Drummers sit for hours with both feet working pedals, and they carry their stool from stage to stage. They need a drum throne: a padded, backless stool with a folding stand and a seat that comes off for transport. The thighs must swing freely, and players of different build must each find their exact height. The seat must not sink if someone forgets to tighten a lock. The stool stands on uneven stage floors among pedals and stands, indoors, with sweat, dust and rough handling. Everything is set up by hand, without tools. Seats and stands are swapped with others in the trade, so the seat must fit the usual round post.

We expect to sell 20,000 a year. The maker is a music-hardware firm with sawing, bending, welding, machining, presswork, woodworking and sewing. Its suppliers offer castings, forgings, extrusions, sintered parts, plastic and rubber mouldings, foam, heat treatment, painting and plating.

| Need | Target or limit |
|---|---|
| Lowest sitting height, middle of the unloaded seat | 520 mm or less |
| Height adjustment, without steps | at least 150 mm |
| Sitter's weight, also when all of it is 115 mm ahead of the post's axis, with the seat turned any way | 1,250 N without tipping, folding or yielding |
| Rocking in play, any direction, repeated | 60 N m without cracks or loosening |
| Floor space, over the feet | circle of 620 mm |
| Folded stand without seat | 160 mm across, 530 mm long |
| Seat taken off | 400 × 400 × 200 mm |
| Mass | 6.5 kg or less |
| Hand torque that every lock must work at and bear | 3 N m |
| Seat post | 22.2 mm (7/8 in) diameter |

**Design reasoning**

**What a leaning drummer does to the stool**

1. **Load cases.** The full weight 115 mm off the axis gives 1,250 × 0.115 = 144 N m. This moment runs down the whole post at any height. Rocking gives 60 N m, many times over.

2. **Three feet.** Four feet on the same circle would resist tipping better, but one would lift on an uneven floor. With three, the tipping line lies at half the contact radius, so the feet must touch at 230 mm or more. I put contact at 290 mm: the line is then 145 mm from the axis, and the toes stay inside a 617 mm circle. Contact at 258 mm would carry the 115 mm too, but its line at 129 mm falls 4 mm short of where furniture tests load the seat's side.

**Height without steps, and without sinking**

3. **A screw, not a sliding post.** Pin holes give steps. A plain post in a split clamp is stepless, but it drops the sitter when its lock is forgotten. Even at 3 N m an M8 bolt pulls only about 3/(0.2 × 0.008) = 1,875 N, which grips with at most 2π × 0.15 × 1,875 = 1,767 N. That leaves little over 1,250 N for a drummer who bounces. A screw carries the weight on its flanks instead.

4. **Thread.** The spindle has a 24 × 5 mm stub trapezoidal thread. Its lead angle is atan(5/(π × 22.25)) = 4.1°, so it holds by itself while friction exceeds about 0.07. The 180 mm stroke takes 36 turns; a 3 mm pitch would take 60.

5. **Spindle strength.** The thinnest section under the full moment is the 20.4 mm relief: 144,000/834 = 173 MPa. C45 steel yields above 300.

6. **Guidance.** The steel nut is 35 mm long. Alone, it would take the moment as a couple of about 4.1 kN. An acetal bush on the spindle's foot runs in the tube, with the middle of its land 77 mm below the nut's top at full height. The nut takes a tilt first; once the bush's play is used up, the couple falls toward 144/0.077 = 1.9 kN. The bush's rim also stops the spindle against the nut.

7. **Height lock.** A set screw would bruise the thread, and a slit hub would weaken the casting that carries the legs. Two scalloped steel wedges in a cross bore are drawn together by an M8 bolt and bear on the thread's crests. The lock removes play and stops turning; it does not carry the weight.

**A stand that the sitter's weight holds open**

8. **Braces in tension.** Each leg hangs from the hub, and a brace ties its ankle to a sliding collar. The collar's pivots are 17.6 mm higher than the ankles, so the braces pull the collar down on a snap ring, with about 125 N in all under a centred sitter. The stand stays open even with the collar's screw slack. Pushed up the tube, the collar draws the legs in to 86°, which folds the stand to about 146 mm across.

9. **Brace size.** With the weight 115 mm toward one foot, that foot carries 747 N. On a slippery floor its brace pulls 747 × 255.3/190.6 = 1,001 N. At the rivet hole of a 15 × 4 mm strip that is 1,001/35.2 = 28 MPa.

10. **Paired leg strips.** One 18 × 8 mm bar per leg uses the same steel but is limp sideways. Two 18 × 4 mm strips straddle hub lug and brace, and spread to 33 mm between centres near the top. The spread costs bending: 646 N per strip × 11.5 mm/48 mm³ = 155 MPa. Compression and bending in the leg's plane add about 30. The total of 185 MPa, or about 220 once the strips bow under the load, stays below the 235 of mild steel, even if the rivets give no fixity. Thin strip would use up that margin, so its least thickness is still to be worked out.

11. **Collar lock.** An M6 wing screw presses a steel shoe on the tube. The screw's bare tip would mark the tube. The tube is 32 mm with a 1.5 mm wall, drawn hard, because flattening would jam the bush inside it.

**Saddle and socket**

12. **Saddle, not disc.** On a round seat 356 mm across, the edge 110 mm ahead of the axis is 140 mm out to each side. The saddle is only about 85 mm out there, which frees the thighs.

13. **Seat structure.** Moulded foam lies on 15 mm plywood, under stretch velour and a vinyl side band. Four ribbed arms of an aluminium casting, less than half as heavy as the same in zinc, spread the load to screws on an 80 mm radius. With the weight on the nose each front arm carries 948 N, and bends at 948 × 44/630 = 66 MPa.

14. **Socket.** A 22.25 mm bore, 62 mm deep, takes the standard post, whose end bears on the socket's floor. At this depth the seat with its bracket is about 170 mm high. A slit mouth with an M8 bolt and wing nut stops the seat turning and lifting. The slit ends in a round keyhole, and the bore above is a closed ring.

**How 20,000 a year are made**

- Hub, collar, wing nut, wing-screw head: zinc die castings, chromed. They need draft and even walls; fitting bores and threads are cut afterwards.
- Seat bracket: A380 die casting with slit and keyhole cored, socket bored.
- Spindle and nut: turned from C45 bar and free-cutting steel tube. The thread needs a run-out.
- Tube: hard-drawn precision steel tube, sawn, turned for the hub, slotted and grooved.
- Leg strips and braces: pierced and cut from mild steel strip, the leg strips also joggled; chromed.
- Wedges and shoe: pressed and sintered, so no undercuts.
- Wing-screw stud: cold-headed, with rolled thread and knurl.
- Bush and collar liner: injection-moulded acetal and PA6.
- Feet: compression-moulded natural rubber.
- Board routed; cushion foamed in a shut mould; covers cut flat and sewn.

**Bought in**

Semi-tubular rivets, carriage bolts, washers, M6 screws with lock washers, tee nuts, grooved pin, snap ring, circlip and staples.

**Order of assembly**

1. Press the nut and the tube into the hub; drive the pin.
2. Insert wedges and bolt, screw the spindle in from above, and add washer and wing nut.
3. Run the spindle down until its end stands out of the tube; fit bush and circlip.
4. Put shoe and liner in the collar, then fit the wing screw and rivet on the braces.
5. Slide the collar up the tube and fit the snap ring.
6. Rivet the strips to hub and braces; push on the feet.
7. Drive the tee nuts into the board, glue on the cushion, lay on the bottom cloth, glue the sewn cover into the cushion's hollow, and staple.
8. Screw on the bracket, fit its clamp bolt, and set the seat on the post.

**Against the brief**

- Lowest sitting height: met, about 467 mm.
- Adjustment: met, 180 mm without steps.
- 1,250 N, 115 mm forward: **missed in part**. The stool does not fold, and on paper it does not tip, with the tipping line at 145 mm. Flex and play at full height use up part of that 30 mm margin, so tipping is to be tested too. But about 5 mm³ at the edge of the socket's keyhole is estimated to yield in compression, and 16 mm³ with the widest play on the post; to be tested. The socket's wall must be thicker round the keyhole, until this load yields nothing there and rocking stays below the fatigue strength, both with the widest play. The size has to be worked out, then tested by rocking, as pores weaken a casting, and for the clamp's grip, as a thicker wall is harder to close.
- Rocking at 60 N m: **missed on paper** with the widest play on the post, otherwise to be tested. The estimated peak tension in the socket is 128 MPa, and 163 with the widest play on the post, where the alloy's fatigue strength is about 140.
- Floor circle: met, 617 mm.
- Folded stand: met, about 146 mm across and 493 mm long with the spindle down.
- Seat taken off: met, 356 × 314 mm and about 170 mm high with its bracket.
- Mass: met on paper. I budgeted 5.3 kg; the pieces add up to about 5.9 kg. To be weighed.
- 3 N m on every lock: to be tested. The collar is a tight case, at an estimated 215 MPa where zinc yields at 220.
- Post: met in nominal size, 22.2 mm in a 22.25 mm bore. That other makers' posts fit is not shown, as 0.05 mm of play leaves little for their spread; the bore's limits must be set from measured posts.
- Sinking with slack locks: the lead angle is low enough on paper; to be tested with a greased thread and rocking.
- Set-up without tools: met, as all three locks have wings.
- Sweat, dust and rough handling: not shown. The spindle nut, wedges and shoe are only blackened; their rust protection and the chrome's thickness must be settled, then tried with salt spray and drops.

Weak spots still open:

- The seat is narrow for a broad player; I have yet to ask the buyer whether its width will do.
- An oversize bush in the tightest tube may rub in the lowest 40 mm of travel while the collar is locked. The land needs a smaller diameter or closer limits.

One I could only lessen: the seat's sides reach beyond the tipping line, which is at 145 mm. The seat's edge reaches 193 mm from the axis, and furniture tests put the weight 60 mm inside it, at 133 mm; they also pull outward, and flex and play use up part of the 12 mm between, so this is to be tested at full height. Full weight on the outermost edge can still tip the stool, as the floor circle leaves no room for more. This is not settled: the buyer must say whether the circle may grow or the seat should shrink.

The model that follows still has the thinner socket. Please don't release it for production until this is changed, because a socket that cracks could let a player fall.

design.py (build123d, millimetres) builds the pieces and their assembly, and ends with product, the parts list, where each made piece names the folder of its shop programs. Its other words: bodies: what moves as one, the first standing still; joins: how the copies of a body hold; joints: a tree, each at 0 in the pose drawn; after: joints that move first; holds_by: the pair that keeps a setting, or hand, or load; lifted: off the floor for this move; stops: copies that meet at the end of a range; loops: pins that close a linkage; order: each copy with the way it comes from, and how far; show: about six seconds of the product at work; comes_out: pulls right out; seat: steadied by a rider; carries: the load of its use; yearly: how many are made in a year; spec: the ratings, loads, sizes and flows of such a product. Part 1 of 2:

FILE: design.py
"""Saddle drum throne: a padded seat on a screw spindle, over a folding double-strip tripod."""
import functools
import math

from build123d import *


UP, DOWN = (Align.CENTER, Align.CENTER, Align.MIN), (Align.CENTER, Align.CENTER, Align.MAX)
DRAFT, ROOT_R = 1, 1  # the castings' draft in degrees, and the blend at the roots of their lugs
SLOPE, LEAN = math.tan(math.radians(DRAFT)), 0.01  # that draft as a slope, and the draft of sliding faces in plastic

# Tripod: radius and height of each pivot, with the legs spread
LEG_ANGLES = (270, 30, 150)
PIVOT_R, PIVOT_Z = 35, 271
EAR_R, COLLAR_Z = 33, 80
LEG_SPAN, LEG_SLOPE, LEG_ARC = 313, 41.8, 800
ANKLE_R = PIVOT_R + LEG_SPAN * math.cos(math.radians(LEG_SLOPE))
ANKLE_Z = PIVOT_Z - LEG_SPAN * math.sin(math.radians(LEG_SLOPE))
TAIL_TURN = math.degrees(math.asin(LEG_SPAN / 2 / LEG_ARC))
BRACE_SPAN = math.hypot(ANKLE_R - EAR_R, COLLAR_Z - ANKLE_Z)
BRACE_SLOPE = math.degrees(math.atan2(COLLAR_Z - ANKLE_Z, ANKLE_R - EAR_R))
FOLDED = math.radians(86)  # the legs' slope when the braces meet their stops, 5 degrees short of dead centre
BRACE_FOLDED = math.acos((PIVOT_R + LEG_SPAN * math.cos(FOLDED) - EAR_R) / BRACE_SPAN)
FOLD = PIVOT_Z - LEG_SPAN * math.sin(FOLDED) + BRACE_SPAN * math.sin(BRACE_FOLDED) - COLLAR_Z
STRIP_T, LEG_W, BRACE_W, BEND_R = 4, 18, 15, 4
TAIL_AT, TAIL_L, TAIL_SLOPE, TAIL_R = 13.5, 30, 70, 4  # past the ankle rivet the strip turns down the middle of the foot
LUG_T, PLAY, RIVET_HOLE = 6, 0.2, 6.2
HUB_GRIP, BRACE_GRIP = LUG_T + 2 * (PLAY + STRIP_T), STRIP_T + 2 * (PLAY + STRIP_T)
HIP_Y, KNEE_Y, SHIN_Y = (HUB_GRIP - STRIP_T) / 2, 16.5, (BRACE_GRIP - STRIP_T) / 2
LEG_KINKS = [(18, HIP_Y), (58, KNEE_Y), (288, SHIN_Y)]  # along the chord, and out from the leg's middle plane
FOOT_TOP, FOOT_TOP_W, FOOT_T, FOOT_SOLE_T, FOOT_EDGE = 15, 27, 26, 31, 2.5
FOOT_HEEL, FOOT_SOLE, FOOT_TOE, FOOT_INSTEP = (7, -61), (22, -ANKLE_Z), (40, -58.5), (32, -28)
FOOT_SQUEEZE = 0.5  # each slot is tighter than its strip

# Column
TUBE_D, TUBE_WALL, TUBE_Z = 32, 1.5, 55  # precision tube EN 10305-2, hard as drawn, bought by its diameter and its bore, each within 0.15
HUB_D, HUB_BOTTOM, HUB_TOP, NOSE_D = 40, -16, 49, 34.5  # heights from the pivots
LUG_TIP, LUG_ROOT = 9, 22
BOSS_Y, BOSS_Z, BOSS_D, BOSS_L, BOSS_EDGE, LOCK_BORE = -18, 27, 24, 41, 0.8, 19
SOCKET_D, SOCKET_L, PRESS = 31.5, 30, 0.04
SOCKET_TOP = HUB_BOTTOM + SOCKET_L
TUBE_L = PIVOT_Z + SOCKET_TOP - TUBE_Z
PIN_D, PIN_L, PIN_PAD_D, PIN_PAD_Y = 4, 10, 9, 23.5  # the pin's head seats on the pad, its tip is clear through the tube's wall
PIN_SLOT_W, PIN_SLOT_L = PIN_D + 0.3, 12  # across the tube, so that the pin finds it within 14 degrees either way
STOP_Z, STOP_T, STOP_B, STOP_GROOVE_D, STOP_GROOVE_W = 65, 1.5, 2.3, 31, 1.6  # snap ring SW 32, the collar's lower stop

# Spindle and its travel from where it stands
SPINDLE_D, PITCH, THREAD_DEPTH, THREAD_ANGLE = 24, 5, 1.75, 30  # stub trapezoidal thread DIN 380 Tr 24 x 5; cut, not rolled
SPINDLE_ROOT, NUT_ROOT, NUT_BORE = 2, 2.2, 21  # widths of the grooves' floors, and the nut's bore
CREST_PLAY = 0.15  # the nut's root is cut close, and centres the spindle by its crests
RISE, DROP = 160, 20
STEM_D, STEM_PLAY, LEAD_IN, STEM_TAPER = 22.2, 0.05, 1.5, 5  # the trade's 7/8 inch seat post
RELIEF_D, RELIEF_L = 20.4, 8
JOURNAL_D, JOURNAL_L, CLIP_AT, CLIP_GROOVE_D, CLIP_GROOVE_W = 20, 55, 50.5, 19, 1.3  # groove for DIN 471 20 x 1.2
BUSH_PLAY = 0.5  # the land runs free in the least bore, also where the collar's lock flattens the tube
BUSH_D, BUSH_BORE, BUSH_L, BUSH_LAND = TUBE_D - 2 * TUBE_WALL - BUSH_PLAY, JOURNAL_D + 0.2, 50, 16
BUSH_RIM_D = 25.6  # the neck's top, which bears on the nut's face all round, outside the thread's root
FLUTES, FLUTE_R = 10, 3
GATE_FLAT = 13.5  # from the axis; one rib of the land is cut back, so that the gate's vestige clears the tube
SPINDLE_Z = PIVOT_Z + SOCKET_TOP - RISE  # the thread's lower end
BRACKET_Z = PIVOT_Z + HUB_TOP + DROP
THREAD_L = BRACKET_Z - RELIEF_L - SPINDLE_Z
NUT_D, NUT_FLANGE_D, NUT_FLANGE_T, NUT_FLAT, NUT_L = 29, 31, 2, 14.6, HUB_TOP - SOCKET_TOP
NOTCH_W, NOTCH_Y, NOTCH_Z = LOCK_BORE + 0.8, BOSS_Y + LOCK_BORE / 2 + 1.5, BOSS_Z - SOCKET_TOP  # for the lock wedges

# Height lock; the wedges stand finger tight, WEDGE_BACK short of where they bear with their whole scallop
WEDGE_PLAY, WEDGE_IN, WEDGE_OUT, SQUARE = 0.15, 1.5, BOSS_L / 2 + 0.6, 8.8  # takes a DIN 603 M8 neck, 8.58 at most
WEDGE_D, WEDGE_SET = LOCK_BORE - WEDGE_PLAY, (CREST_PLAY + WEDGE_PLAY) / 2  # tightening parts spindle and wedges by their play
WEDGE_BACK = math.sqrt(SPINDLE_D**2 / 4 - (math.sqrt(SPINDLE_D**2 / 4 - WEDGE_IN**2) - WEDGE_SET) ** 2) - WEDGE_IN
WEDGE_LAND, WEDGE_LAND_Z = 0.8, 8.8  # the scallop ends in a land, which spares the punch a feather edge

# Sliding collar; heights from its pivots
COLLAR_D, COLLAR_BORE, COLLAR_BOTTOM, COLLAR_TOP = 42, 35.2, -12, 22
EAR_H, EAR_TIP_H, EAR_TIP, EAR_CORNER = 22, 19, 42, 3
HEEL_AT = 6  # along the folded brace, where its stop between the ears begins
SCREW_ANGLE, SCREW_BOSS_D, SCREW_BOSS_R, SCREW_M = 330, 12, 29, 6
SWELL_R, SWELL_ARC, SWELL_TOP = 24, 15, 14  # the swelling from ear to ear that carries the boss
PEG_ANGLE, PEG_HOLE, PEG_H = 210, 5.5, 1.6
PEG_RAMP = 35  # the peg's upper half leads it into the collar
LINER_BORE, LINER_D, LINER_TOP = TUBE_D + 0.3, COLLAR_BORE - 0.1, COLLAR_TOP - 0.5
SHOE_R, SHOE_WING_R, SHOE_BACK, SHOE_W, SHOE_NOSE_W, SHOE_TOP, SHOE_PLAY = TUBE_D / 2 + 0.03, 18, 19.75, 10, 6.5, 7, 0.25
POCKET_R, POCKET_W, POCKET_TOP = SHOE_BACK + SHOE_PLAY, SHOE_W + 2 * SHOE_PLAY, SHOE_TOP + SHOE_PLAY
RING_D, RING_H, RING_WALL = 41, 6, 1.7
RING_FLOOR = COLLAR_Z + COLLAR_BOTTOM - STOP_Z

# Wing nut and wing screw
WING_SPAN, WING_H, WING_T, WING_TIP_Z, WING_HUB_D, WING_BLEND, NECK_D, NECK_L = 36, 21, 4.8, 15, 13, 6, 12, 8.5
WING_M, WING_PITCH = 8, 1.25
STUD_OUT, STUD_THREAD, STUD_WIRE, STUD_HEAD_D, STUD_HEAD_Z, STUD_IN = 14.5, 13.5, 5.35, 8, 13, 17
LOCK_TURN, SCREW_TURN = 100, 130

# Seat: the nose points along +y; heights from the board's underside
SEAT_Z, SEAT_TURN = 407.5, -3
SEAT_CORNERS = [(172, -137, 75), (178, 8, 50), (85, 110, 100), (39, 175, 50)]  # x, y, radius of the right half
CROWN_X = (0, 95, 190)
CROWN = {-140: (107, 108, 110), -50: (83, 85, 94), 40: (78, 80, 79), 130: (78, 77, 63), 220: (74, 61, 54)}  # y: heights
TOP_EDGE, SEAM_DROP, HEM_W, COVER_T = 16, 11, 7, 1
BOARD_T, BOARD_EDGE, CLOTH_T, CLOTH_INSET, WRAP, SKIRT_Z = 15, 8, 0.5, 10, 30, 45
VENTS, VENT_D = [(-110, -60), (110, -60), (0, 110)], 8
STAPLES, STAPLE_INSET, SEAM_GAP = 32, 20, 0.1
ARM_ANGLES, ARM_R, ARM_W, ARM_T, WEB_R = (45, 135, 225, 315), 80, 22, 5, 36
RIB_T, RIB_H, RIB_TIP_H, ARM_BOSS_D, ARM_BOSS_H = 6, 28, 6, 15, 9  # the ribs' depth on the axis and at the screws
BRACKET_H = SEAT_Z - CLOTH_T - BRACKET_Z
STEM_L, SEAT_BORE = BRACKET_H - ARM_T, STEM_D + STEM_PLAY
BRACKET_D, BRACKET_FLOOR_HOLE, ARM_HOLE, TEE_NUT_HOLE = 35.5, 14, 6.6, 8
MOUTH_D, MOUTH_H, SHOULDER_Z = 29, 28, 38  # the socket is thin where the clamp closes it, and thick under the ribs
SLIT_W, KEYHOLE_D, KEYHOLE_Z = 4, 14, 39  # the slit ends in a round keyhole
CLAMP_Y, CLAMP_Z, CLAMP_W, CLAMP_H, CLAMP_EAR_T, CLAMP_EAR_R, CLAMP_HOLE = 19.5, 14, 26, 24, 7, 9, 8.4
SEAT_SCREWS = [(ARM_R * math.cos(math.radians(a)), ARM_R * math.sin(math.radians(a))) for a in ARM_ANGLES]
WASHER_T, LOCK_WASHER_T = 1.6, 1.6


def thread_grooves(floor_r, mouth_r, floor_w, start, turns):
    """Turns of a right-handed groove, which crosses +x at z = start."""
    mouth_w = floor_w + 2 * abs(mouth_r - floor_r) * math.tan(math.radians(THREAD_ANGLE / 2))
    with BuildPart() as turn:
        with BuildSketch(Plane.XZ):
            Polygon((floor_r, -floor_w / 2), (mouth_r, -mouth_w / 2), (mouth_r, mouth_w / 2), (floor_r, floor_w / 2), align=None)
        sweep(path=Edge.make_helix(PITCH, PITCH, floor_r), is_frenet=True)
    return [Pos(0, 0, start + k * PITCH) * turn.part for k in range(turns)]


def make_spindle():
    root = SPINDLE_D / 2 - THREAD_DEPTH
    with BuildPart() as spindle:
        with BuildSketch(Plane.XZ):
            Polygon((0, 0), (SPINDLE_D / 2 - 1, 0), (SPINDLE_D / 2, 1), (SPINDLE_D / 2, THREAD_L), (0, THREAD_L), align=None)
        revolve(axis=Axis.Z)
        for groove in thread_grooves(root, SPINDLE_D / 2 + 0.3, SPINDLE_ROOT, -PITCH, round(THREAD_L / PITCH) + 3):
            add(groove, mode=Mode.SUBTRACT, clean=False)
        Cylinder(JOURNAL_D / 2, JOURNAL_L, align=DOWN)
        chamfer(spindle.edges().filter_by(GeomType.CIRCLE).sort_by(Axis.Z)[0], 1)
        with Locations((0, 0, THREAD_L)):
            Cylinder(RELIEF_D / 2, RELIEF_L, align=UP)
        with Locations((0, 0, THREAD_L + RELIEF_L)):
            Cylinder(STEM_D / 2, STEM_L - STEM_TAPER, align=UP)
        with Locations((0, 0, THREAD_L + RELIEF_L + STEM_L)):
            Cone(STEM_D / 2, STEM_D / 2 - LEAD_IN, STEM_TAPER, align=DOWN)
        with BuildSketch(Plane.XY.offset(-CLIP_AT)):
            Circle(JOURNAL_D)
            Circle(CLIP_GROOVE_D / 2, mode=Mode.SUBTRACT)
        extrude(amount=-CLIP_GROOVE_W, mode=Mode.SUBTRACT)
    return spindle.part


def make_guide_bush():
    """Its land runs in the tube; its neck passes the pin, and stops the spindle while the land is still well below the nut."""
    step, seat = BUSH_LAND - BUSH_L, 0.75 * BUSH_LAND - BUSH_L
    neck, land_end = BUSH_RIM_D / 2 - LEAN * (step + 3), (BUSH_D - LEAN * BUSH_LAND) / 2  # the land is drafted from its middle
    with BuildPart() as bush:
        with BuildSketch(Plane.XZ):
            Polygon((BUSH_BORE / 2 - LEAN * seat, 0), (BUSH_BORE / 2, seat), (BUSH_BORE / 2, -BUSH_L), (land_end, -BUSH_L),
                    (BUSH_D / 2, BUSH_LAND / 2 - BUSH_L), (land_end, step), (neck, step + 3), (BUSH_RIM_D / 2, 0), align=None)
        revolve(axis=Axis.Z)
        with BuildSketch(Plane.XY.offset(BUSH_LAND / 2 - BUSH_L)):  # flutes keep the wall even, and pass air and grease
            with PolarLocations(neck + FLUTE_R + 0.3, FLUTES, 180 / FLUTES):
                Circle(FLUTE_R)
        extrude(amount=0.75 * BUSH_LAND, both=True, taper=-DRAFT, mode=Mode.SUBTRACT)
        with BuildSketch(Plane.XY.offset(BUSH_LAND / 2 - BUSH_L)):
            with Locations((GATE_FLAT, 0)):
                Rectangle(FLUTE_R, BUSH_D, align=(Align.MIN, Align.CENTER))
        extrude(amount=0.75 * BUSH_LAND, both=True, taper=-DRAFT, mode=Mode.SUBTRACT)
    return bush.part


def nut_flange(play=0):
    """Its flat sets the nut's notch toward the lock, in the press tool and in the hub, and keys it there."""
    with BuildSketch() as flange:
        Circle(NUT_FLANGE_D / 2 + play)
        with Locations((0, -NUT_FLAT - play)):
            Rectangle(NUT_D, NUT_D, align=(Align.CENTER, Align.MAX), mode=Mode.SUBTRACT)
    return flange.sketch


def hub_casting():
    """The hub's outside: sleeve and nose, lock boss, three lugs and the pin's pad."""
    with BuildPart() as lug:
        with BuildSketch(Plane.XZ):
            with BuildLine():
                touch = Vector(PIVOT_R, 0) + Vector(LUG_TIP, 0).rotate(Axis.Z, 84)
                Polyline((touch.X, -touch.Y), (TUBE_D / 2, -LUG_ROOT / 2), (TUBE_D / 2, LUG_ROOT / 2), touch)
                ThreePointArc(touch, (PIVOT_R + LUG_TIP, 0), (touch.X, -touch.Y))
            make_face()
        extrude(amount=LUG_T / 2, both=True, taper=2 * DRAFT)
    with BuildPart() as boss:
        with BuildSketch(Plane.YZ):
            with Locations((BOSS_Y, BOSS_Z)):
                Circle(BOSS_D / 2)
                Rectangle(-BOSS_Y, BOSS_D, align=(Align.MIN, Align.CENTER))
        extrude(amount=BOSS_L / 2, both=True, taper=DRAFT)
        fillet([e for e in boss.edges() if abs(e.center().X) > BOSS_L / 2 - 1 and e.center().Y < -1], BOSS_EDGE)
    with BuildPart() as hub:
        with BuildSketch(Plane.XZ):
            with BuildLine():
                side = Polyline((0, HUB_TOP), (0, HUB_BOTTOM), (HUB_D / 2, HUB_BOTTOM), (HUB_D / 2, BOSS_Z))
                TangentArc(side @ 1, (NOSE_D / 2, HUB_TOP), tangent=(0, 1))
                Line((NOSE_D / 2, HUB_TOP), (0, HUB_TOP))
            make_face()
        revolve(axis=Axis.Z)
        fillet(hub.edges().filter_by(GeomType.CIRCLE).group_by(Axis.Z)[-1], 0.8)
        with BuildSketch(Plane.XY.offset(HUB_TOP)):
            add(nut_flange(0.3))
        extrude(amount=-NUT_FLANGE_T, taper=5 * DRAFT, mode=Mode.SUBTRACT)
        add(boss.part)
        with Locations(*[Rot(0, 0, a) for a in LEG_ANGLES]):
            add(lug.part)
        fillet(hub.edges(Select.NEW), ROOT_R)
        with BuildSketch(Plane.XZ.offset(-PIN_PAD_Y)):
            Circle(PIN_PAD_D / 2)
        extrude(amount=PIN_L / 2, taper=-5 * DRAFT)
        fillet(hub.edges(Select.NEW), ROOT_R)
    return hub.part


def make_hub():
    with BuildPart() as hub:
        add(hub_casting())
        Cylinder(NUT_D / 2, 2 * HUB_TOP, mode=Mode.SUBTRACT)
        with Locations((0, 0, HUB_BOTTOM)):
            Cylinder(SOCKET_D / 2, SOCKET_L, align=UP, mode=Mode.SUBTRACT)
        with Locations(Location((0, BOSS_Y, BOSS_Z), (0, 90, 0))):
            Cylinder(LOCK_BORE / 2, BOSS_L, mode=Mode.SUBTRACT)
        with Locations(*[Rot(0, 0, a) * Location((PIVOT_R, 0, 0), (90, 0, 0)) for a in LEG_ANGLES]):
            Cylinder(RIVET_HOLE / 2, LUG_T, mode=Mode.SUBTRACT)
        with Locations(Rot(-90, 0, 0)):
            Cylinder(PIN_D / 2, PIN_PAD_Y, align=UP, mode=Mode.SUBTRACT)
    return hub.part


def make_spindle_nut():
    """Pressed into the hub's nose; its flange carries the sitter."""
    with BuildPart() as nut:
        Cylinder((NUT_D + PRESS) / 2, NUT_L, align=UP)
        chamfer(nut.edges().sort_by(Axis.Z)[0], 0.5)
        extrude(Pos(0, 0, NUT_L) * nut_flange(), amount=-NUT_FLANGE_T)
        Cylinder(NUT_BORE / 2, NUT_L, align=UP, mode=Mode.SUBTRACT)
        for groove in thread_grooves((SPINDLE_D + CREST_PLAY) / 2, NUT_BORE / 2 - 0.3, NUT_ROOT, -1.5 * PITCH, round(NUT_L / PITCH) + 2):
            add(groove, mode=Mode.SUBTRACT, clean=False)
        with Locations((0, NOTCH_Y, NOTCH_Z)):
            Box(NUT_D, NUT_D, NOTCH_W, align=(Align.CENTER, Align.MAX, Align.CENTER), mode=Mode.SUBTRACT)
    return nut.part


def make_lock_wedge():
    """Lies along z in the hub's cross bore; its scallop bears on the crests of the spindle's thread."""
    with BuildPart() as wedge:
        with BuildSketch(Plane.XY.offset(WEDGE_IN)):
            Circle(WEDGE_D / 2)
            Rectangle(SQUARE, SQUARE, mode=Mode.SUBTRACT)
        extrude(amount=WEDGE_OUT - WEDGE_IN)
        with Locations(Location((0, WEDGE_SET - BOSS_Y, 0), (0, 90, 0))):
            Cylinder(SPINDLE_D / 2, 2 * WEDGE_D, mode=Mode.SUBTRACT)
        with Locations((0, WEDGE_D / 2, 0)):
            Box(WEDGE_D, 2 * WEDGE_LAND, 2 * WEDGE_LAND_Z, mode=Mode.SUBTRACT)
    return wedge.part


def make_tube():
    with BuildPart() as tube:
        Cylinder(TUBE_D / 2, TUBE_L - SOCKET_L, align=UP)
        Cylinder((SOCKET_D + PRESS) / 2, TUBE_L, align=UP)
        ends = tube.edges().filter_by(GeomType.CIRCLE).sort_by(Axis.Z)
        chamfer([ends[0], ends[-1]], 0.5)
        Cylinder(TUBE_D / 2 - TUBE_WALL, TUBE_L, align=UP, mode=Mode.SUBTRACT)
        with BuildSketch(Plane.XY.offset(STOP_Z - TUBE_Z)):
            Circle(TUBE_D)
            Circle(STOP_GROOVE_D / 2, mode=Mode.SUBTRACT)
        extrude(amount=-STOP_GROOVE_W, mode=Mode.SUBTRACT)
        with BuildSketch(Plane.XZ):
            with Locations((0, PIVOT_Z - TUBE_Z)):
                SlotOverall(PIN_SLOT_L, PIN_SLOT_W)
        extrude(amount=-TUBE_D, mode=Mode.SUBTRACT)
    return tube.part


def ear_gap():
    """The room for a brace between two ears along +x. It leaves a heel, which stops the folded brace."""
    with BuildPart() as gap:
        with BuildSketch(Plane.XY.offset(-EAR_H / 2)):
            Rectangle(EAR_TIP + 1, STRIP_T + PLAY, align=(Align.MIN, Align.CENTER))
        extrude(amount=EAR_H, taper=-DRAFT)
        with Locations(Location((EAR_R, 0, 0), (0, math.degrees(BRACE_FOLDED), 0)) * Pos(HEEL_AT, 0, -BRACE_W / 2)):
            Box(EAR_H, BRACE_GRIP, EAR_TIP, align=(Align.MIN, Align.CENTER, Align.MAX), mode=Mode.SUBTRACT)
    return gap.part


def shoe_pocket():
    """Along +x, open below and toward the tube."""
    with BuildPart() as pocket:
        with BuildSketch(Plane.XY.offset(POCKET_TOP)):
            RectangleRounded(2 * POCKET_R, POCKET_W, 0.6)
        extrude(amount=COLLAR_BOTTOM - POCKET_TOP, taper=-DRAFT)
        split(bisect_by=Plane.YZ)
    return pocket.part

def collar_casting():
    """The collar before drilling, parted at the height of its pivots."""
    with BuildPart() as ears:
        with BuildSketch():
            with Locations((COLLAR_BORE / 2, 0)):
                Rectangle(EAR_TIP, BRACE_GRIP, align=(Align.MIN, Align.CENTER))
        extrude(amount=EAR_H / 2, both=True, taper=DRAFT)
        with BuildSketch(Plane.XZ) as side:
            Polygon((COLLAR_BORE / 2, -EAR_H / 2), (EAR_TIP - 0.3, -EAR_TIP_H / 2), (EAR_TIP, 0),
                    (EAR_TIP - 0.3, EAR_TIP_H / 2), (COLLAR_BORE / 2, EAR_H / 2), align=None)
            fillet(side.vertices().group_by(Axis.X)[1], EAR_CORNER)
        extrude(amount=BRACE_GRIP, both=True, mode=Mode.INTERSECT)
        add(ear_gap(), mode=Mode.SUBTRACT)
    with BuildPart() as swell:
        with BuildSketch(Plane.XZ):
            Polygon((0, COLLAR_BOTTOM), (SWELL_ARC + SLOPE * COLLAR_BOTTOM, COLLAR_BOTTOM), (SWELL_ARC, 0),
                    (SWELL_ARC - SLOPE * SWELL_TOP, SWELL_TOP), (SWELL_ARC - 5, SWELL_TOP + 5), (0, SWELL_TOP + 5), align=None)
        revolve(axis=Axis.Z)
    with BuildPart() as boss:
        with Locations(Rot(0, 90, 0)):
            Cylinder(SCREW_BOSS_D / 2, SCREW_BOSS_R, align=UP)
        with BuildSketch():
            Rectangle(SCREW_BOSS_R - 0.5, STRIP_T, align=(Align.MIN, Align.CENTER))  # a rib under the boss
        extrude(amount=COLLAR_BOTTOM, taper=DRAFT)
    with BuildPart() as collar:
        for height in (COLLAR_TOP, COLLAR_BOTTOM):
            extrude(Face(Wire.make_circle(COLLAR_D / 2)), amount=height, taper=DRAFT)
        fillet(collar.edges().sort_by(Axis.Z)[-1], 1)
        with Locations(*[Rot(0, 0, a) for a in LEG_ANGLES]):
            add(ears.part)
        fillet(collar.edges(Select.NEW), ROOT_R)
        with Locations(Rot(0, 0, SCREW_ANGLE)):
            add(Pos(SWELL_R - SWELL_ARC, 0) * swell.part)
            add(boss.part)
            add(shoe_pocket(), mode=Mode.SUBTRACT)
        with Locations((0, 0, COLLAR_BOTTOM)):
            Cone(COLLAR_BORE / 2 - SLOPE * COLLAR_BOTTOM, COLLAR_BORE / 2 - SLOPE * COLLAR_TOP, COLLAR_TOP - COLLAR_BOTTOM,
                 align=UP, mode=Mode.SUBTRACT)
    return collar.part

def make_collar():
    with BuildPart() as collar:
        add(collar_casting())
        with Locations(*[Rot(0, 0, a) * Location((EAR_R, 0, 0), (90, 0, 0)) for a in LEG_ANGLES]):
            Cylinder(RIVET_HOLE / 2, BRACE_GRIP, mode=Mode.SUBTRACT)
        for angle, d in ((SCREW_ANGLE, SCREW_M), (PEG_ANGLE, PEG_HOLE)):
            with Locations(Rot(0, 0, angle) * Rot(0, 90, 0)):
                Cylinder(d / 2, SCREW_BOSS_R, align=UP, mode=Mode.SUBTRACT)
    return collar.part


def make_liner():
    """Its peg points along +x. It is slit down to its ring, so that it springs into the collar and passes the shoe's nose."""
    floor, rim, top, bore = COLLAR_BOTTOM - RING_FLOOR, COLLAR_BOTTOM - RING_H, LINER_TOP, LINER_BORE / 2
    with BuildPart() as peg:
        with BuildSketch(Plane.YZ.offset(bore + 0.3)):
            Circle(PEG_HOLE / 2 - 0.1)
        extrude(amount=COLLAR_BORE / 2 + PEG_H - bore - 0.3, taper=DRAFT)
        split(bisect_by=Plane(Location((COLLAR_BORE / 2 + PEG_H, 0, 0), (0, 90 - PEG_RAMP, 0))), keep=Keep.BOTTOM)
    with BuildPart() as liner:
        with BuildSketch(Plane.XZ):
            Polygon((bore, 0), (bore + LEAN * top, top), (LINER_D / 2 - SLOPE * top, top), (LINER_D / 2 - SLOPE * COLLAR_BOTTOM, COLLAR_BOTTOM),
                    (RING_D / 2, COLLAR_BOTTOM), (RING_D / 2 - SLOPE * RING_H, rim), (RING_D / 2 - RING_WALL, rim),
                    (RING_D / 2 - RING_WALL - SLOPE * RING_H, floor), (bore - LEAN * floor, floor), align=None)
        revolve(axis=Axis.Z)
        add(peg.part)
        with BuildSketch(Plane.XY.offset(COLLAR_BOTTOM)):
            with PolarLocations(bore, 1, SCREW_ANGLE - PEG_ANGLE):
                Rectangle(bore, SHOE_NOSE_W + 2 * SHOE_PLAY)
        extrude(amount=2 * COLLAR_TOP, taper=-DRAFT, mode=Mode.SUBTRACT)
    return liner.part


def make_clamp_shoe():
    """Its nose spreads the wing screw's push over the tube; its wings lie behind the liner, which shuts it in."""
    with BuildPart() as shoe:
        for width, radius in ((SHOE_W, SHOE_WING_R), (SHOE_NOSE_W, SHOE_R)):
            with BuildPart():
                with BuildSketch(Plane.YZ):
                    with Locations((0, SHOE_TOP)):
                        RectangleRounded(width, SHOE_TOP - COLLAR_BOTTOM - SHOE_PLAY, 1, align=(Align.CENTER, Align.MAX))
                extrude(amount=SHOE_BACK)
                Cylinder(radius, 2 * COLLAR_TOP, mode=Mode.SUBTRACT)
    return shoe.part


def wing_casting():
    """A neck on z = 0 and two wings along x, parted at their tips."""
    with BuildPart() as wing:
        with BuildSketch(Plane.XZ):
            with BuildLine():
                neck = Polyline((0, WING_H), (0, 0), (NECK_D / 2, 0), (NECK_D / 2 + SLOPE * NECK_L, NECK_L))
                RadiusArc(neck @ 1, (WING_SPAN / 2, WING_TIP_Z), 20)
                tip = Line((WING_SPAN / 2, WING_TIP_Z), (WING_SPAN / 2 - 0.4, WING_H - 1.5))
                RadiusArc(tip @ 1, (NECK_D / 2, WING_H), -60)
                Line((NECK_D / 2, WING_H), (0, WING_H))
            make_face()
        revolve(axis=Axis.Z)
        with BuildSketch(Plane.XY.offset(WING_TIP_Z)) as plan:
            Rectangle(WING_SPAN + 2, WING_T)
            Circle(WING_HUB_D / 2)
            fillet([v for v in plan.vertices() if abs(v.X) < WING_HUB_D], WING_BLEND)
        extrude(amount=WING_TIP_Z, both=True, taper=DRAFT, mode=Mode.INTERSECT)
    return wing.part


def make_wing_nut():
    with BuildPart() as nut:
        add(wing_casting())
        Cylinder(WING_M / 2, WING_H, align=UP, mode=Mode.SUBTRACT)
    return nut.part


def make_wing_stud():
    with BuildPart() as stud:
        with Locations((0, 0, -STUD_OUT)):
            Cylinder(SCREW_M / 2, STUD_THREAD, align=UP)
            chamfer(stud.edges().sort_by(Axis.Z)[0], 0.6)
            Cylinder(STUD_WIRE / 2 - 0.4, 1, align=UP)
        with Locations((0, 0, STUD_THREAD - STUD_OUT)):
            Cylinder(STUD_WIRE / 2, STUD_HEAD_Z + STUD_OUT - STUD_THREAD, align=UP)
        with Locations((0, 0, STUD_HEAD_Z)):
            Cylinder(STUD_HEAD_D / 2, STUD_IN - STUD_HEAD_Z, align=UP)  # its knurl is drawn smooth
    return stud.part


def make_wing_head():
    with BuildPart() as head:
        add(wing_casting())
        add(make_wing_stud(), mode=Mode.SUBTRACT)
    return head.part


def leg_outline():
    """The strip seen from the side, with its chord along x from the hub rivet."""
    rise = LEG_ARC * (1 - math.cos(math.radians(TAIL_TURN)))
    tail = Location((LEG_SPAN, 0), -TAIL_TURN) * Location((TAIL_AT, 0), LEG_SLOPE + TAIL_TURN - TAIL_SLOPE)
    with BuildSketch() as outline:
        with BuildLine() as middle:
            arc = ThreePointArc((0, 0), (LEG_SPAN / 2, rise), (LEG_SPAN, 0))
            Polyline(arc @ 1, tail.position, (tail * Pos(TAIL_L + LEG_W, 0)).position)
        add(Face(middle.wire().offset_2d(LEG_W / 2)))
        with Locations(tail * Pos(TAIL_L, 0)):
            Rectangle(3 * LEG_W, 2 * LEG_W, align=(Align.MIN, Align.CENTER), mode=Mode.SUBTRACT)
        fillet(outline.vertices().sort_by(Axis.X)[-2:], TAIL_R)
    return outline.sketch


def make_left_strip():
    with BuildPart() as strip:
        with BuildSketch():
            with BuildLine() as course:
                FilletPolyline((-LEG_W, HIP_Y), *LEG_KINKS, (LEG_SPAN + 2 * TAIL_L, SHIN_Y), radius=BEND_R + STRIP_T / 2)
            add(Face(course.wire().offset_2d(STRIP_T / 2)))
        extrude(amount=2 * LEG_W, both=True)
        with BuildSketch(Plane.XZ):
            add(leg_outline())
            with Locations((0, 0), (LEG_SPAN, 0)):
                Circle(RIVET_HOLE / 2, mode=Mode.SUBTRACT)
        extrude(amount=2 * KNEE_Y, both=True, mode=Mode.INTERSECT)
    return strip.part


def make_right_strip():
    return mirror(make_left_strip(), about=Plane.XZ)


def make_brace():
    with BuildPart() as brace:
        with BuildSketch(Plane.XZ):
            with Locations((BRACE_SPAN / 2, 0)):
                SlotCenterToCenter(BRACE_SPAN, BRACE_W)
            with Locations((0, 0), (BRACE_SPAN, 0)):
                Circle(RIVET_HOLE / 2, mode=Mode.SUBTRACT)
        extrude(amount=STRIP_T / 2, both=True)
    return brace.part


FOOT_MOUTH = Rot(0, LEG_SLOPE + TAIL_TURN, 0) * Pos(FOOT_TOP, 0, 0)  # x runs down the strips
FOOT_SLOTS = Location((FOOT_MOUTH * Pos(TAIL_AT - FOOT_TOP, 0, 0)).position, (0, TAIL_SLOPE, 0))  # x runs down their tails


def make_foot():
    """Built round the ankle rivet, as it stands on the floor."""
    outer, inner = [(p.X, p.Z) for p in ((FOOT_MOUTH * Pos(0, 0, side * FOOT_TOP_W / 2)).position for side in (1, -1))]
    with BuildPart() as foot:
        with BuildSketch(Plane.XZ):
            with BuildLine():
                Polyline(outer, inner, FOOT_HEEL)
                Spline(FOOT_HEEL, FOOT_SOLE, FOOT_TOE, tangents=[(1, -0.25), (1, 0), (1, 0.45)])
                ThreePointArc(FOOT_TOE, FOOT_INSTEP, outer)
            make_face()
        extrude(amount=FOOT_SOLE_T, both=True)
        with BuildSketch(Plane.YZ):
            Polygon((-FOOT_T / 2, 0), (-FOOT_SOLE_T / 2, -ANKLE_Z - 1), (FOOT_SOLE_T / 2, -ANKLE_Z - 1), (FOOT_T / 2, 0), align=None)
        extrude(amount=ANKLE_Z, both=True, mode=Mode.INTERSECT)
        fillet(foot.edges(), FOOT_EDGE)
        with BuildSketch(*[Plane(FOOT_SLOTS * Location((0, side * SHIN_Y, 0), (90, 0, 0))) for side in (-1, 1)]):
            RectangleRounded(2 * TAIL_L, LEG_W - FOOT_SQUEEZE, TAIL_R)
        extrude(amount=(STRIP_T - FOOT_SQUEEZE) / 2, both=True, mode=Mode.SUBTRACT)
    return foot.part


def bracket_casting():
    """Four ribbed arms and a slit socket with two clamp ears; the socket's mouth is on z = 0."""
    under = STEM_L
    with BuildPart() as rib:
        with BuildSketch(Plane.XY.offset(under + 1)):
            Rectangle(2 * ARM_R, RIB_T)
        extrude(amount=-RIB_H - 1, taper=1.5 * DRAFT)
        with BuildSketch(Plane.XZ):
            Polygon((0, under + 1), (0, under - RIB_H), (ARM_R, under - RIB_TIP_H), (ARM_R, under + 1), align=None)
        extrude(amount=RIB_T, both=True, mode=Mode.INTERSECT)
        with BuildSketch(Plane.XY.offset(under + 1)):
            with Locations((ARM_R, 0)):
                Circle(ARM_BOSS_D / 2)
        extrude(amount=-ARM_BOSS_H - 1, taper=2 * DRAFT)
    with BuildPart() as ears:
        with BuildSketch(Plane.XZ):
            with Locations([(side * (CLAMP_W - CLAMP_EAR_T) / 2, CLAMP_Z) for side in (-1, 1)]):
                Rectangle(CLAMP_EAR_T + 2 * SLOPE * CLAMP_Y, CLAMP_H)
        extrude(amount=-CLAMP_Y - CLAMP_EAR_R, taper=DRAFT)
        fillet(ears.edges().filter_by(Axis.X).group_by(Axis.Y)[-1], CLAMP_EAR_R - 4)
        with BuildSketch(Plane.XZ.offset(SQUARE / 2 - CLAMP_Y)):  # one ear is a fork, which takes the bolt's square neck
            with Locations((CLAMP_W / 2, CLAMP_Z)):
                Rectangle(CLAMP_W - SLIT_W, SQUARE)
        extrude(amount=-CLAMP_Y, taper=-1.5 * DRAFT, mode=Mode.SUBTRACT)
    with BuildPart() as bracket:
        with BuildSketch(Plane.XY.offset(BRACKET_H)) as cross:
            for angle in ARM_ANGLES[:2]:
                SlotCenterToCenter(2 * ARM_R, ARM_W, rotation=angle)
            Circle(WEB_R + 1)
            fillet([v for v in cross.vertices() if Vector(v).length < ARM_R / 2 and abs(v.Y) > 1], ARM_T)
        extrude(amount=-ARM_T, taper=2 * DRAFT)
        with BuildSketch(Plane.XZ):
            Polygon((0, 0), (MOUTH_D / 2, 0), (MOUTH_D / 2 + SLOPE * MOUTH_H, MOUTH_H), (BRACKET_D / 2, SHOULDER_Z),
                    (BRACKET_D / 2 + SLOPE * (under - SHOULDER_Z), under - 1), (WEB_R, under), (0, under), align=None)
        revolve(axis=Axis.Z)
        with Locations(*[Rot(0, 0, a) for a in ARM_ANGLES]):
            add(rib.part)
        add(ears.part)
        fillet(bracket.edges(Select.NEW), ROOT_R)
        with BuildSketch(Plane.XZ):
            Rectangle(SLIT_W - 3 * SLOPE * CLAMP_Y, 2 * KEYHOLE_Z)
            with Locations((0, KEYHOLE_Z)):
                Circle(KEYHOLE_D / 2 - 1.5 * SLOPE * CLAMP_Y)
        extrude(amount=-CLAMP_Y, taper=-1.5 * DRAFT, mode=Mode.SUBTRACT)
        Cone(SEAT_BORE / 2 + LEAD_IN, SEAT_BORE / 2 - LEAD_IN, 4 * LEAD_IN, align=UP, mode=Mode.SUBTRACT)
        for places, d, depth in (([(0, 0)], BRACKET_FLOOR_HOLE, ARM_T + 1), (SEAT_SCREWS, ARM_HOLE, ARM_T + ARM_BOSS_H)):
            with Locations(*[(x, y, BRACKET_H) for x, y in places]):
                Cone(d / 2, d / 2 + 3 * SLOPE * depth, depth, align=DOWN, mode=Mode.SUBTRACT)
    return bracket.part


def make_bracket():
    with BuildPart() as bracket:
        add(bracket_casting())
        Cylinder(SEAT_BORE / 2, STEM_L, align=UP, mode=Mode.SUBTRACT)
        with Locations(Location((0, CLAMP_Y, CLAMP_Z), (0, -90, 0))):
            Cylinder(CLAMP_HOLE / 2, CLAMP_W, align=UP, mode=Mode.SUBTRACT)
    return bracket.part


@functools.cache
def seat_plan(inset):
    """The saddle from above, so far inside the side band's outer face."""
    corners = SEAT_CORNERS + [(-x, y, r) for x, y, r in reversed(SEAT_CORNERS)]
    with BuildSketch() as plan:
        Polygon(*[c[:2] for c in corners], align=None)
        for x, y, radius in corners:
            fillet(plan.vertices().sort_by_distance((x, y, 0))[0], radius)
        if inset:
            offset(amount=-inset)
    return plan.face()


@functools.cache
def above_crown(drop):
    """All that lies above the seat's top, lowered by drop."""
    across = ((-1, 2), (-1, 1), (1, 0), (1, 1), (1, 2))
    rows = [[Vector(side * CROWN_X[k], y, heights[k] - drop) for side, k in across] for y, heights in CROWN.items()]
    return Solid.extrude(Face.make_surface_from_array_of_points(rows, min_deg=4, max_deg=4), (0, 0, 150))


def pad(inset, drop, bottom, taper=0):
    with BuildPart() as body:
        extrude(Pos(0, 0, bottom) * seat_plan(inset), amount=120 - bottom, dir=(0, 0, 1), taper=taper)
        add(above_crown(drop), mode=Mode.SUBTRACT)
        fillet(body.faces().sort_by(SortBy.AREA).filter_by(GeomType.BSPLINE)[-1].edges(), TOP_EDGE - drop)
    return body.part


def make_cushion():
    return pad(COVER_T + 0.3, COVER_T, BOARD_T, taper=0.8 * DRAFT)


def make_top_panel():
    """Pulled over the cushion; its seam allowance lies inside the side band."""
    with BuildPart() as panel:
        add(pad(COVER_T, 0, SKIRT_Z))  # the allowance ends level
        add(pad(2 * COVER_T, COVER_T, SKIRT_Z - 1), mode=Mode.SUBTRACT)
    return panel.part


def make_side_band():
    """Its lower edge is pulled round the board and stapled. Its top edge, and its two ends at the nose, are sewn, turned and top-stitched."""
    with BuildPart() as hem:  # the doubled cloth stands proud down to the stitches
        extrude(Pos(0, 0, BOARD_T) * (seat_plan(-COVER_T) - seat_plan(COVER_T / 2)), amount=100, dir=(0, 0, 1))
        with BuildPart(mode=Mode.INTERSECT):
            add(above_crown(SEAM_DROP + HEM_W))
            Box(2 * HEM_W, 200, 200, align=(Align.CENTER, Align.MIN, Align.MIN))
    with BuildPart() as side:
        for inset, mode in ((0, Mode.ADD), (COVER_T, Mode.SUBTRACT)):
            with BuildPart(mode=mode) as block:
                extrude(Pos(0, 0, inset - COVER_T - CLOTH_T) * seat_plan(inset), amount=120, dir=(0, 0, 1))
                fillet(block.edges().group_by(Axis.Z)[0], BOARD_EDGE + COVER_T - inset)
        extrude(seat_plan(WRAP), amount=5, both=True, mode=Mode.SUBTRACT)
        add(hem.part)
        add(above_crown(SEAM_DROP), mode=Mode.SUBTRACT)
        Box(SEAM_GAP, 200, 300, align=(Align.CENTER, Align.MIN, Align.CENTER), mode=Mode.SUBTRACT)
    return side.part


def make_board():
    with BuildPart() as board:
        extrude(seat_plan(COVER_T), amount=BOARD_T, dir=(0, 0, 1))
        fillet(board.edges().group_by(Axis.Z)[0], BOARD_EDGE)
        for places, d in ((SEAT_SCREWS, TEE_NUT_HOLE), (VENTS, VENT_D)):
            with Locations(*places):
                Cylinder(d / 2, BOARD_T, align=UP, mode=Mode.SUBTRACT)
    return board.part


def make_bottom_cloth():
    with BuildPart() as cloth:
        with BuildSketch():
            add(seat_plan(CLOTH_INSET))
            with Locations(*SEAT_SCREWS):
                Circle(ARM_HOLE / 2, mode=Mode.SUBTRACT)
        extrude(amount=CLOTH_T, dir=(0, 0, -1))
    return cloth.part


# Standard parts

def make_rivet(grip):
    """Semi-tubular, 6 mm, as set: oval head on z = 0, the tip rolled over."""
    with BuildPart() as rivet:
        with BuildSketch(Plane.XZ):
            with BuildLine():
                Polyline((5.5, 0.45), (5.5, 0), (3, 0), (3, -grip), (4.5, -grip))
                ThreePointArc((4.5, -grip), (3.3, -grip - 1.2), (2.1, -grip))
                Polyline((2.1, -grip), (2.1, 0.3 - grip), (0, 1.2 - grip), (0, 1.8))
                TangentArc((0, 1.8), (5.5, 0.45), tangent=(1, 0))
            make_face()
        revolve(axis=Axis.Z)
    return rivet.part


def make_carriage_bolt(length):
    """DIN 603 M8."""
    with BuildPart() as bolt:
        with BuildSketch(Plane.XZ):
            with BuildLine():
                Polyline((10, 0), (3.6, 0), (3.6, 22 - length), (4, 22 - length), (4, 0.75 - length), (3.25, -length), (0, -length), (0, 4.5))
                TangentArc((0, 4.5), (10, 0), tangent=(1, 0))
            make_face()
        revolve(axis=Axis.Z)
        Box(8, 8, 5, align=DOWN)
    return bolt.part


def make_ring(outside, bore, thick, gap=0):
    """A washer, or with a gap a lock washer pressed flat or a snap ring in its groove."""
    with BuildPart() as ring:
        with BuildSketch():
            Circle(outside / 2)
            Circle(bore / 2, mode=Mode.SUBTRACT)
            if gap:
                Rectangle(gap, outside, align=(Align.CENTER, Align.MAX), mode=Mode.SUBTRACT)
        extrude(amount=thick)
    return ring.part


def make_grooved_pin():
    """ISO 8746 4 x 10, as driven: its ridges are squeezed flat."""
    with BuildPart() as pin:
        with BuildSketch(Plane.XZ):
            with BuildLine():
                Polyline((3.5, 0), (PIN_D / 2, 0), (PIN_D / 2, 1.2 - PIN_L), (1.5, -PIN_L), (0, -PIN_L), (0, 2.4))
                TangentArc((0, 2.4), (3.5, 0), tangent=(1, 0))
            make_face()
        revolve(axis=Axis.Z)
    return pin.part


def make_circlip():
    """DIN 471 20 x 1.2, as it sits in its groove."""
    r = CLIP_GROOVE_D / 2
    with BuildPart() as clip:
        with BuildSketch():
            Circle(r + 4)
            Rectangle(13, 2 * r, align=(Align.CENTER, Align.MAX), mode=Mode.INTERSECT)
            with Locations((0, 0.5)):
                Circle(r + 2.1)
            Circle(r, mode=Mode.SUBTRACT)
            Rectangle(3, 2 * r, align=(Align.CENTER, Align.MAX), mode=Mode.SUBTRACT)
            with PolarLocations(r + 2, 2, 250, 40, endpoint=True):
                Circle(1, mode=Mode.SUBTRACT)
        extrude(amount=1.2)
    return clip.part


def make_seat_screw():
    """ISO 4762 M6 x 30."""
    with BuildPart() as screw:
        Cylinder(5, 6, align=UP)
        Cylinder(3, 30, align=DOWN)
        chamfer(screw.edges().sort_by(Axis.Z)[0], 0.6)
        with BuildSketch(Plane.XY.offset(6)):
            RegularPolygon(2.5, 6, major_radius=False)
        extrude(amount=-3.3, mode=Mode.SUBTRACT)
    return screw.part


def make_tee_nut():
    """M6 x 12."""
    with BuildPart() as nut:
        Cylinder(9.5, 1.3, align=UP)  # its four prongs sink into the wood and are not drawn
        Cylinder(3.85, 10.7, align=DOWN)
        Cylinder(3, 24, mode=Mode.SUBTRACT)
    return nut.part


def make_staple():
    """Type 80, 8 long."""
    with BuildPart() as staple:
        with BuildSketch(Plane.XZ):
            with Locations((0, 0.65)):
                Rectangle(12.8, 8, align=(Align.CENTER, Align.MAX))
            Rectangle(11.5, 8, align=(Align.CENTER, Align.MAX), mode=Mode.SUBTRACT)
        extrude(amount=0.475, both=True)
    return staple.part


if __name__ == "__main__":
    sides = [Rot(0, 0, a) for a in LEG_ANGLES]
    legs = [s * Location((PIVOT_R, 0, PIVOT_Z), (0, LEG_SLOPE, 0)) for s in sides]
    braces = [s * Location((EAR_R, 0, COLLAR_Z), (0, BRACE_SLOPE, 0)) for s in sides]
    ankles = [s * Pos(ANKLE_R, 0, ANKLE_Z) for s in sides]
    push, draw = [Location((side * WEDGE_BACK, BOSS_Y, PIVOT_Z + BOSS_Z), (0, side * 90, 0)) for side in (-1, 1)]
    screw = Rot(0, 0, SCREW_ANGLE) * Location((SHOE_BACK + STUD_OUT, 0, COLLAR_Z), (0, 90, 0)) * Rot(0, 0, SCREW_TURN)
    seat = Location((0, 0, SEAT_Z), (0, 0, SEAT_TURN))

    bracket = Location((0, 0, BRACKET_Z), (0, 0, SEAT_TURN))
    clamp = bracket * Location((0, CLAMP_Y, CLAMP_Z), (0, -90, 0))
    hem = seat_plan(STAPLE_INSET).outer_wire()
    tacks = [seat * Pos(0, 0, -CLOTH_T - COVER_T) * Plane(hem @ (k / STAPLES), hem % (k / STAPLES), (0, 0, -1)).location for k in range(STAPLES)]
    under_arms = [bracket * Location((x, y, STEM_L - ARM_BOSS_H), (180, 0, 0)) for x, y in SEAT_SCREWS]
    left, right, brace, foot = make_left_strip(), make_right_strip(), make_brace(), make_foot()
    wedge, wing_nut, long_rivet, short_rivet = make_lock_wedge(), make_wing_nut(), make_rivet(HUB_GRIP), make_rivet(BRACE_GRIP)
    tee_nut, staple, seat_screw = make_tee_nut(), make_staple(), make_seat_screw()
    washer, lock_washer = make_ring(16, 8.4, WASHER_T), make_ring(11.8, 6.1, LOCK_WASHER_T, 0.4)

    assembly = Compound(children=[
        Location((0, 0, PIVOT_Z)) * make_hub(),  # Hub-1
        Location((0, 0, PIVOT_Z + SOCKET_TOP)) * make_spindle_nut(),  # Spindle nut-1
        Location((0, 0, TUBE_Z)) * make_tube(),  # Tube-1
        Location((0, PIN_PAD_Y, PIVOT_Z), (-90, 0, 0)) * make_grooved_pin(),  # Grooved pin-1
        Location((0, 0, STOP_Z - STOP_T)) * make_ring(STOP_GROOVE_D + 2 * STOP_B, STOP_GROOVE_D, STOP_T, 4),  # Stop ring-1
        push * wedge,  # Lock wedge-1
        draw * wedge,  # Lock wedge-2
        draw * Pos(0, 0, WEDGE_OUT) * make_carriage_bolt(60),  # Lock bolt-1
        push * Pos(0, 0, WEDGE_OUT) * washer,  # Washer-1
        push * Location((0, 0, WEDGE_OUT + WASHER_T), (0, 0, LOCK_TURN)) * wing_nut,  # Wing nut-1
        Location((0, 0, COLLAR_Z)) * make_collar(),  # Collar-1
        Location((0, 0, COLLAR_Z), (0, 0, PEG_ANGLE)) * make_liner(),  # Liner-1
        Location((0, 0, COLLAR_Z), (0, 0, SCREW_ANGLE)) * make_clamp_shoe(),  # Clamp shoe-1
        screw * make_wing_stud(),  # Wing stud-1
        screw * make_wing_head(),  # Wing head-1
        *[place * left for place in legs],  # Left strip
        *[place * right for place in legs],  # Right strip
        *[place * brace for place in braces],  # Brace
        *[place * foot for place in ankles],  # Foot
        *[place * Location((0, -HUB_GRIP / 2, 0), (90, 0, 0)) * long_rivet for place in legs],  # Hub rivet
        *[place * Location((0, -BRACE_GRIP / 2, 0), (90, 0, 0)) * short_rivet for place in braces + ankles],  # Brace rivet
        Location((0, 0, SPINDLE_Z)) * make_spindle(),  # Spindle-1
        Location((0, 0, SPINDLE_Z)) * make_guide_bush(),  # Guide bush-1
        Location((0, 0, SPINDLE_Z - CLIP_AT - CLIP_GROOVE_W)) * make_circlip(),  # Circlip-1
        bracket * make_bracket(),  # Seat bracket-1
        clamp * Location((0, 0, -CLAMP_W / 2 - 0.2), (0, 180, 0)) * make_carriage_bolt(45),  # Clamp bolt-1
        clamp * Pos(0, 0, CLAMP_W / 2 + 0.15) * washer,  # Washer-2
        clamp * Location((0, 0, CLAMP_W / 2 + 0.15 + WASHER_T), (0, 0, 90)) * wing_nut,  # Wing nut-2
        *[place * lock_washer for place in under_arms],  # Lock washer
        *[place * Pos(0, 0, LOCK_WASHER_T) * seat_screw for place in under_arms],  # Seat screw
        seat * make_board(),  # Board-1
        *[seat * Pos(x, y, BOARD_T) * tee_nut for x, y in SEAT_SCREWS],  # Tee nut
        seat * make_cushion(),  # Cushion-1
        seat * make_top_panel(),  # Top panel-1
        seat * make_side_band(),  # Side band-1
        seat * make_bottom_cloth(),  # Bottom cloth-1
        *[place * staple for place in tacks],  # Staple
    ])


def copies(name, count):
    return [f"{name}-{k + 1}" for k in range(count)]


def toward(angle, reach=1, z=0):
    return [reach * math.cos(math.radians(angle)), reach * math.sin(math.radians(angle)), z]


def made(folder, material, finish, **more):
    return {"folder": folder, "material": material, "finish": finish, **more}


def bought(name, grams, material="zinc steel", **more):
    return {"bought": name, "material": material, "finish": "zinc steel", "grams": grams, **more}


def thread(male, d, pitch, start, end):
    return [{"male": male, "d": d, "pitch": pitch, "from": start, "to": end}]


def put(names, way, travel, **more):
    return {"put": names if isinstance(names, list) else [names], "from": way, "travel": travel, **more}


ABOVE, BELOW, LEFT, RIGHT = [0, 0, 1], [0, 0, -1], [-1, 0, 0], [1, 0, 0]
LEGS = list(enumerate(LEG_ANGLES, 1))
LOCK_AT, CLAMP_AT = [0, BOSS_Y, PIVOT_Z + BOSS_Z], toward(SEAT_TURN + 90, CLAMP_Y, BRACKET_Z + CLAMP_Z)

product = {
    "name": "Saddle drum throne",
    "yearly": 20000,
    "pieces": {
        "Hub": made("hub", "zinc", "chrome"),
        "Spindle nut": made("spindle_nut", "free-cutting steel 11SMnPb30", "blackened steel"),
        "Tube": made("tube", "structural steel S355", "chrome"),
        "Lock wedge": made("lock_wedge", "sintered steel", "blackened steel"),
        "Wing nut": made("wing_nut", "zinc", "chrome", threads=thread(False, WING_M, WING_PITCH, [0, 0, 0], [0, 0, WING_H])),
        "Collar": made("collar", "zinc", "chrome",
                       threads=thread(False, SCREW_M, 1, toward(SCREW_ANGLE, POCKET_R), toward(SCREW_ANGLE, SCREW_BOSS_R))),
        "Liner": made("liner", "PA6", "black plastic"),
        "Clamp shoe": made("clamp_shoe", "sintered steel", "blackened steel"),
        "Wing stud": made("wing_stud", "cold-heading steel C10C", "nickel",
                          threads=thread(True, SCREW_M, 1, [0, 0, -STUD_OUT], [0, 0, STUD_THREAD - STUD_OUT])),
        "Wing head": made("wing_head", "zinc", "chrome"),
        "Left strip": made("left_strip", "mild steel S235", "chrome"),
        "Right strip": made("right_strip", "mild steel S235", "chrome"),
        "Brace": made("brace", "mild steel S235", "chrome"),
        "Foot": made("foot", "rubber NR", "black rubber"),
        "Spindle": made("spindle", "steel C45", "chrome"),
        "Guide bush": made("guide_bush", "acetal (POM)", "black plastic"),
        "Seat bracket": made("seat_bracket", "aluminium A380", "aluminium"),
        "Board": made("board", "plywood", "plywood"),
        "Cushion": made("cushion", "foam", "#e8dfb8 foam"),
        "Top panel": made("top_panel", "fabric", "#8a1820 fabric"),  # stretch velour
        "Side band": made("side_band", "PVC", "#1b1e1f plastic", set=True, flexible=True),  # vinyl on a knitted backing
        "Bottom cloth": made("bottom_cloth", "fabric", "#151515 fabric"),
        "Hub rivet": bought("semi-tubular rivet 6 x 18, oval head, steel, grips 14.4", 4.3, set=True),
        "Brace rivet": bought("semi-tubular rivet 6 x 16, oval head, steel, grips 12.4", 3.9, set=True),
        "Lock bolt": bought("carriage bolt M8 x 60, DIN 603, class 4.6, zinc plated", 26,
                            threads=thread(True, WING_M, WING_PITCH, [0, 0, -60], [0, 0, -38])),
        "Clamp bolt": bought("carriage bolt M8 x 45, DIN 603, class 4.6, zinc plated", 22,
                             threads=thread(True, WING_M, WING_PITCH, [0, 0, -45], [0, 0, -23])),
        "Washer": {"bought": "ISO7089 M8"},
        "Seat screw": {"bought": "ISO4762 M6x30"},
        "Lock washer": bought("spring lock washer M6, DIN 127 B, 6.1 x 11.8 x 1.6", 0.9),
        "Tee nut": bought("tee nut M6 x 12, four prongs, steel", 4.4, "mild steel", threads=thread(False, 6, 1, [0, 0, -10.7], [0, 0, 1.3])),
        "Grooved pin": bought("grooved pin 4 x 10, round head, steel, ISO 8746", 1.4, "mild steel"),
        "Stop ring": bought("shaft snap ring SW 32 x 1.5, flat wire, groove 31 x 1.6", 2.7, "spring steel", flexible=True),
        "Circlip": bought("shaft circlip DIN 471 20 x 1.2, groove 19 x 1.3", 1.3, "spring steel", flexible=True),
        "Staple": bought("staple 80/8, crown 12.8 x leg 8, upholstery", 0.13),
    },
    "bodies": {  # washers, guide bush and rivets are free to turn, and are listed with a neighbour
        "column": ["Hub-1", "Spindle nut-1", "Tube-1", "Grooved pin-1", "Stop ring-1", *copies("Hub rivet", 3)],
        "spindle": ["Spindle-1", "Guide bush-1", "Circlip-1"],
        "seat": ["Seat bracket-1", "Board-1", "Cushion-1", "Top panel-1", "Side band-1", "Bottom cloth-1",
                 *copies("Tee nut", 4), *copies("Seat screw", 4), *copies("Lock washer", 4), *copies("Staple", STAPLES)],
        "clamp bolt": ["Clamp bolt-1"],
        "clamp nut": ["Wing nut-2", "Washer-2"],
        "draw wedge": ["Lock wedge-2"],
        "lock bolt": ["Lock bolt-1"],
        "push wedge": ["Lock wedge-1"],
        "lock nut": ["Wing nut-1", "Washer-1"],
        "collar": ["Collar-1", "Liner-1", *copies("Brace rivet", 3)],
        "shoe": ["Clamp shoe-1"],
        "wing screw": ["Wing stud-1", "Wing head-1"],
        **{f"leg {k}": [f"Left strip-{k}", f"Right strip-{k}", f"Foot-{k}", f"Brace rivet-{k + 3}"] for k, _ in LEGS},
        **{f"brace {k}": [f"Brace-{k}"] for k, _ in LEGS},
    },
    "joins": [
        ["Spindle nut-1", "Hub-1", "press"], ["Tube-1", "Hub-1", "press"], ["Grooved pin-1", "Hub-1", "press"], ["Stop ring-1", "Tube-1", "snap"],
        ["Liner-1", "Collar-1", "snap"], ["Circlip-1", "Spindle-1", "snap"], ["Wing head-1", "Wing stud-1", "overmould"],
        ["Cushion-1", "Board-1", "glue"], ["Top panel-1", "Cushion-1", "glue"], ["Top panel-1", "Side band-1", "sew"],
        *[[f"Foot-{k}", f"{hand} strip-{k}", "press"] for k, _ in LEGS for hand in ("Left", "Right")],
        # A rivet's tip is rolled over with play, so that it holds its stack and lets it pivot
        *[[f"Brace rivet-{k}", "Collar-1", "stake"] for k, _ in LEGS],
        *[[f"Brace rivet-{k + 3}", f"Left strip-{k}", "stake"] for k, _ in LEGS],
    ],
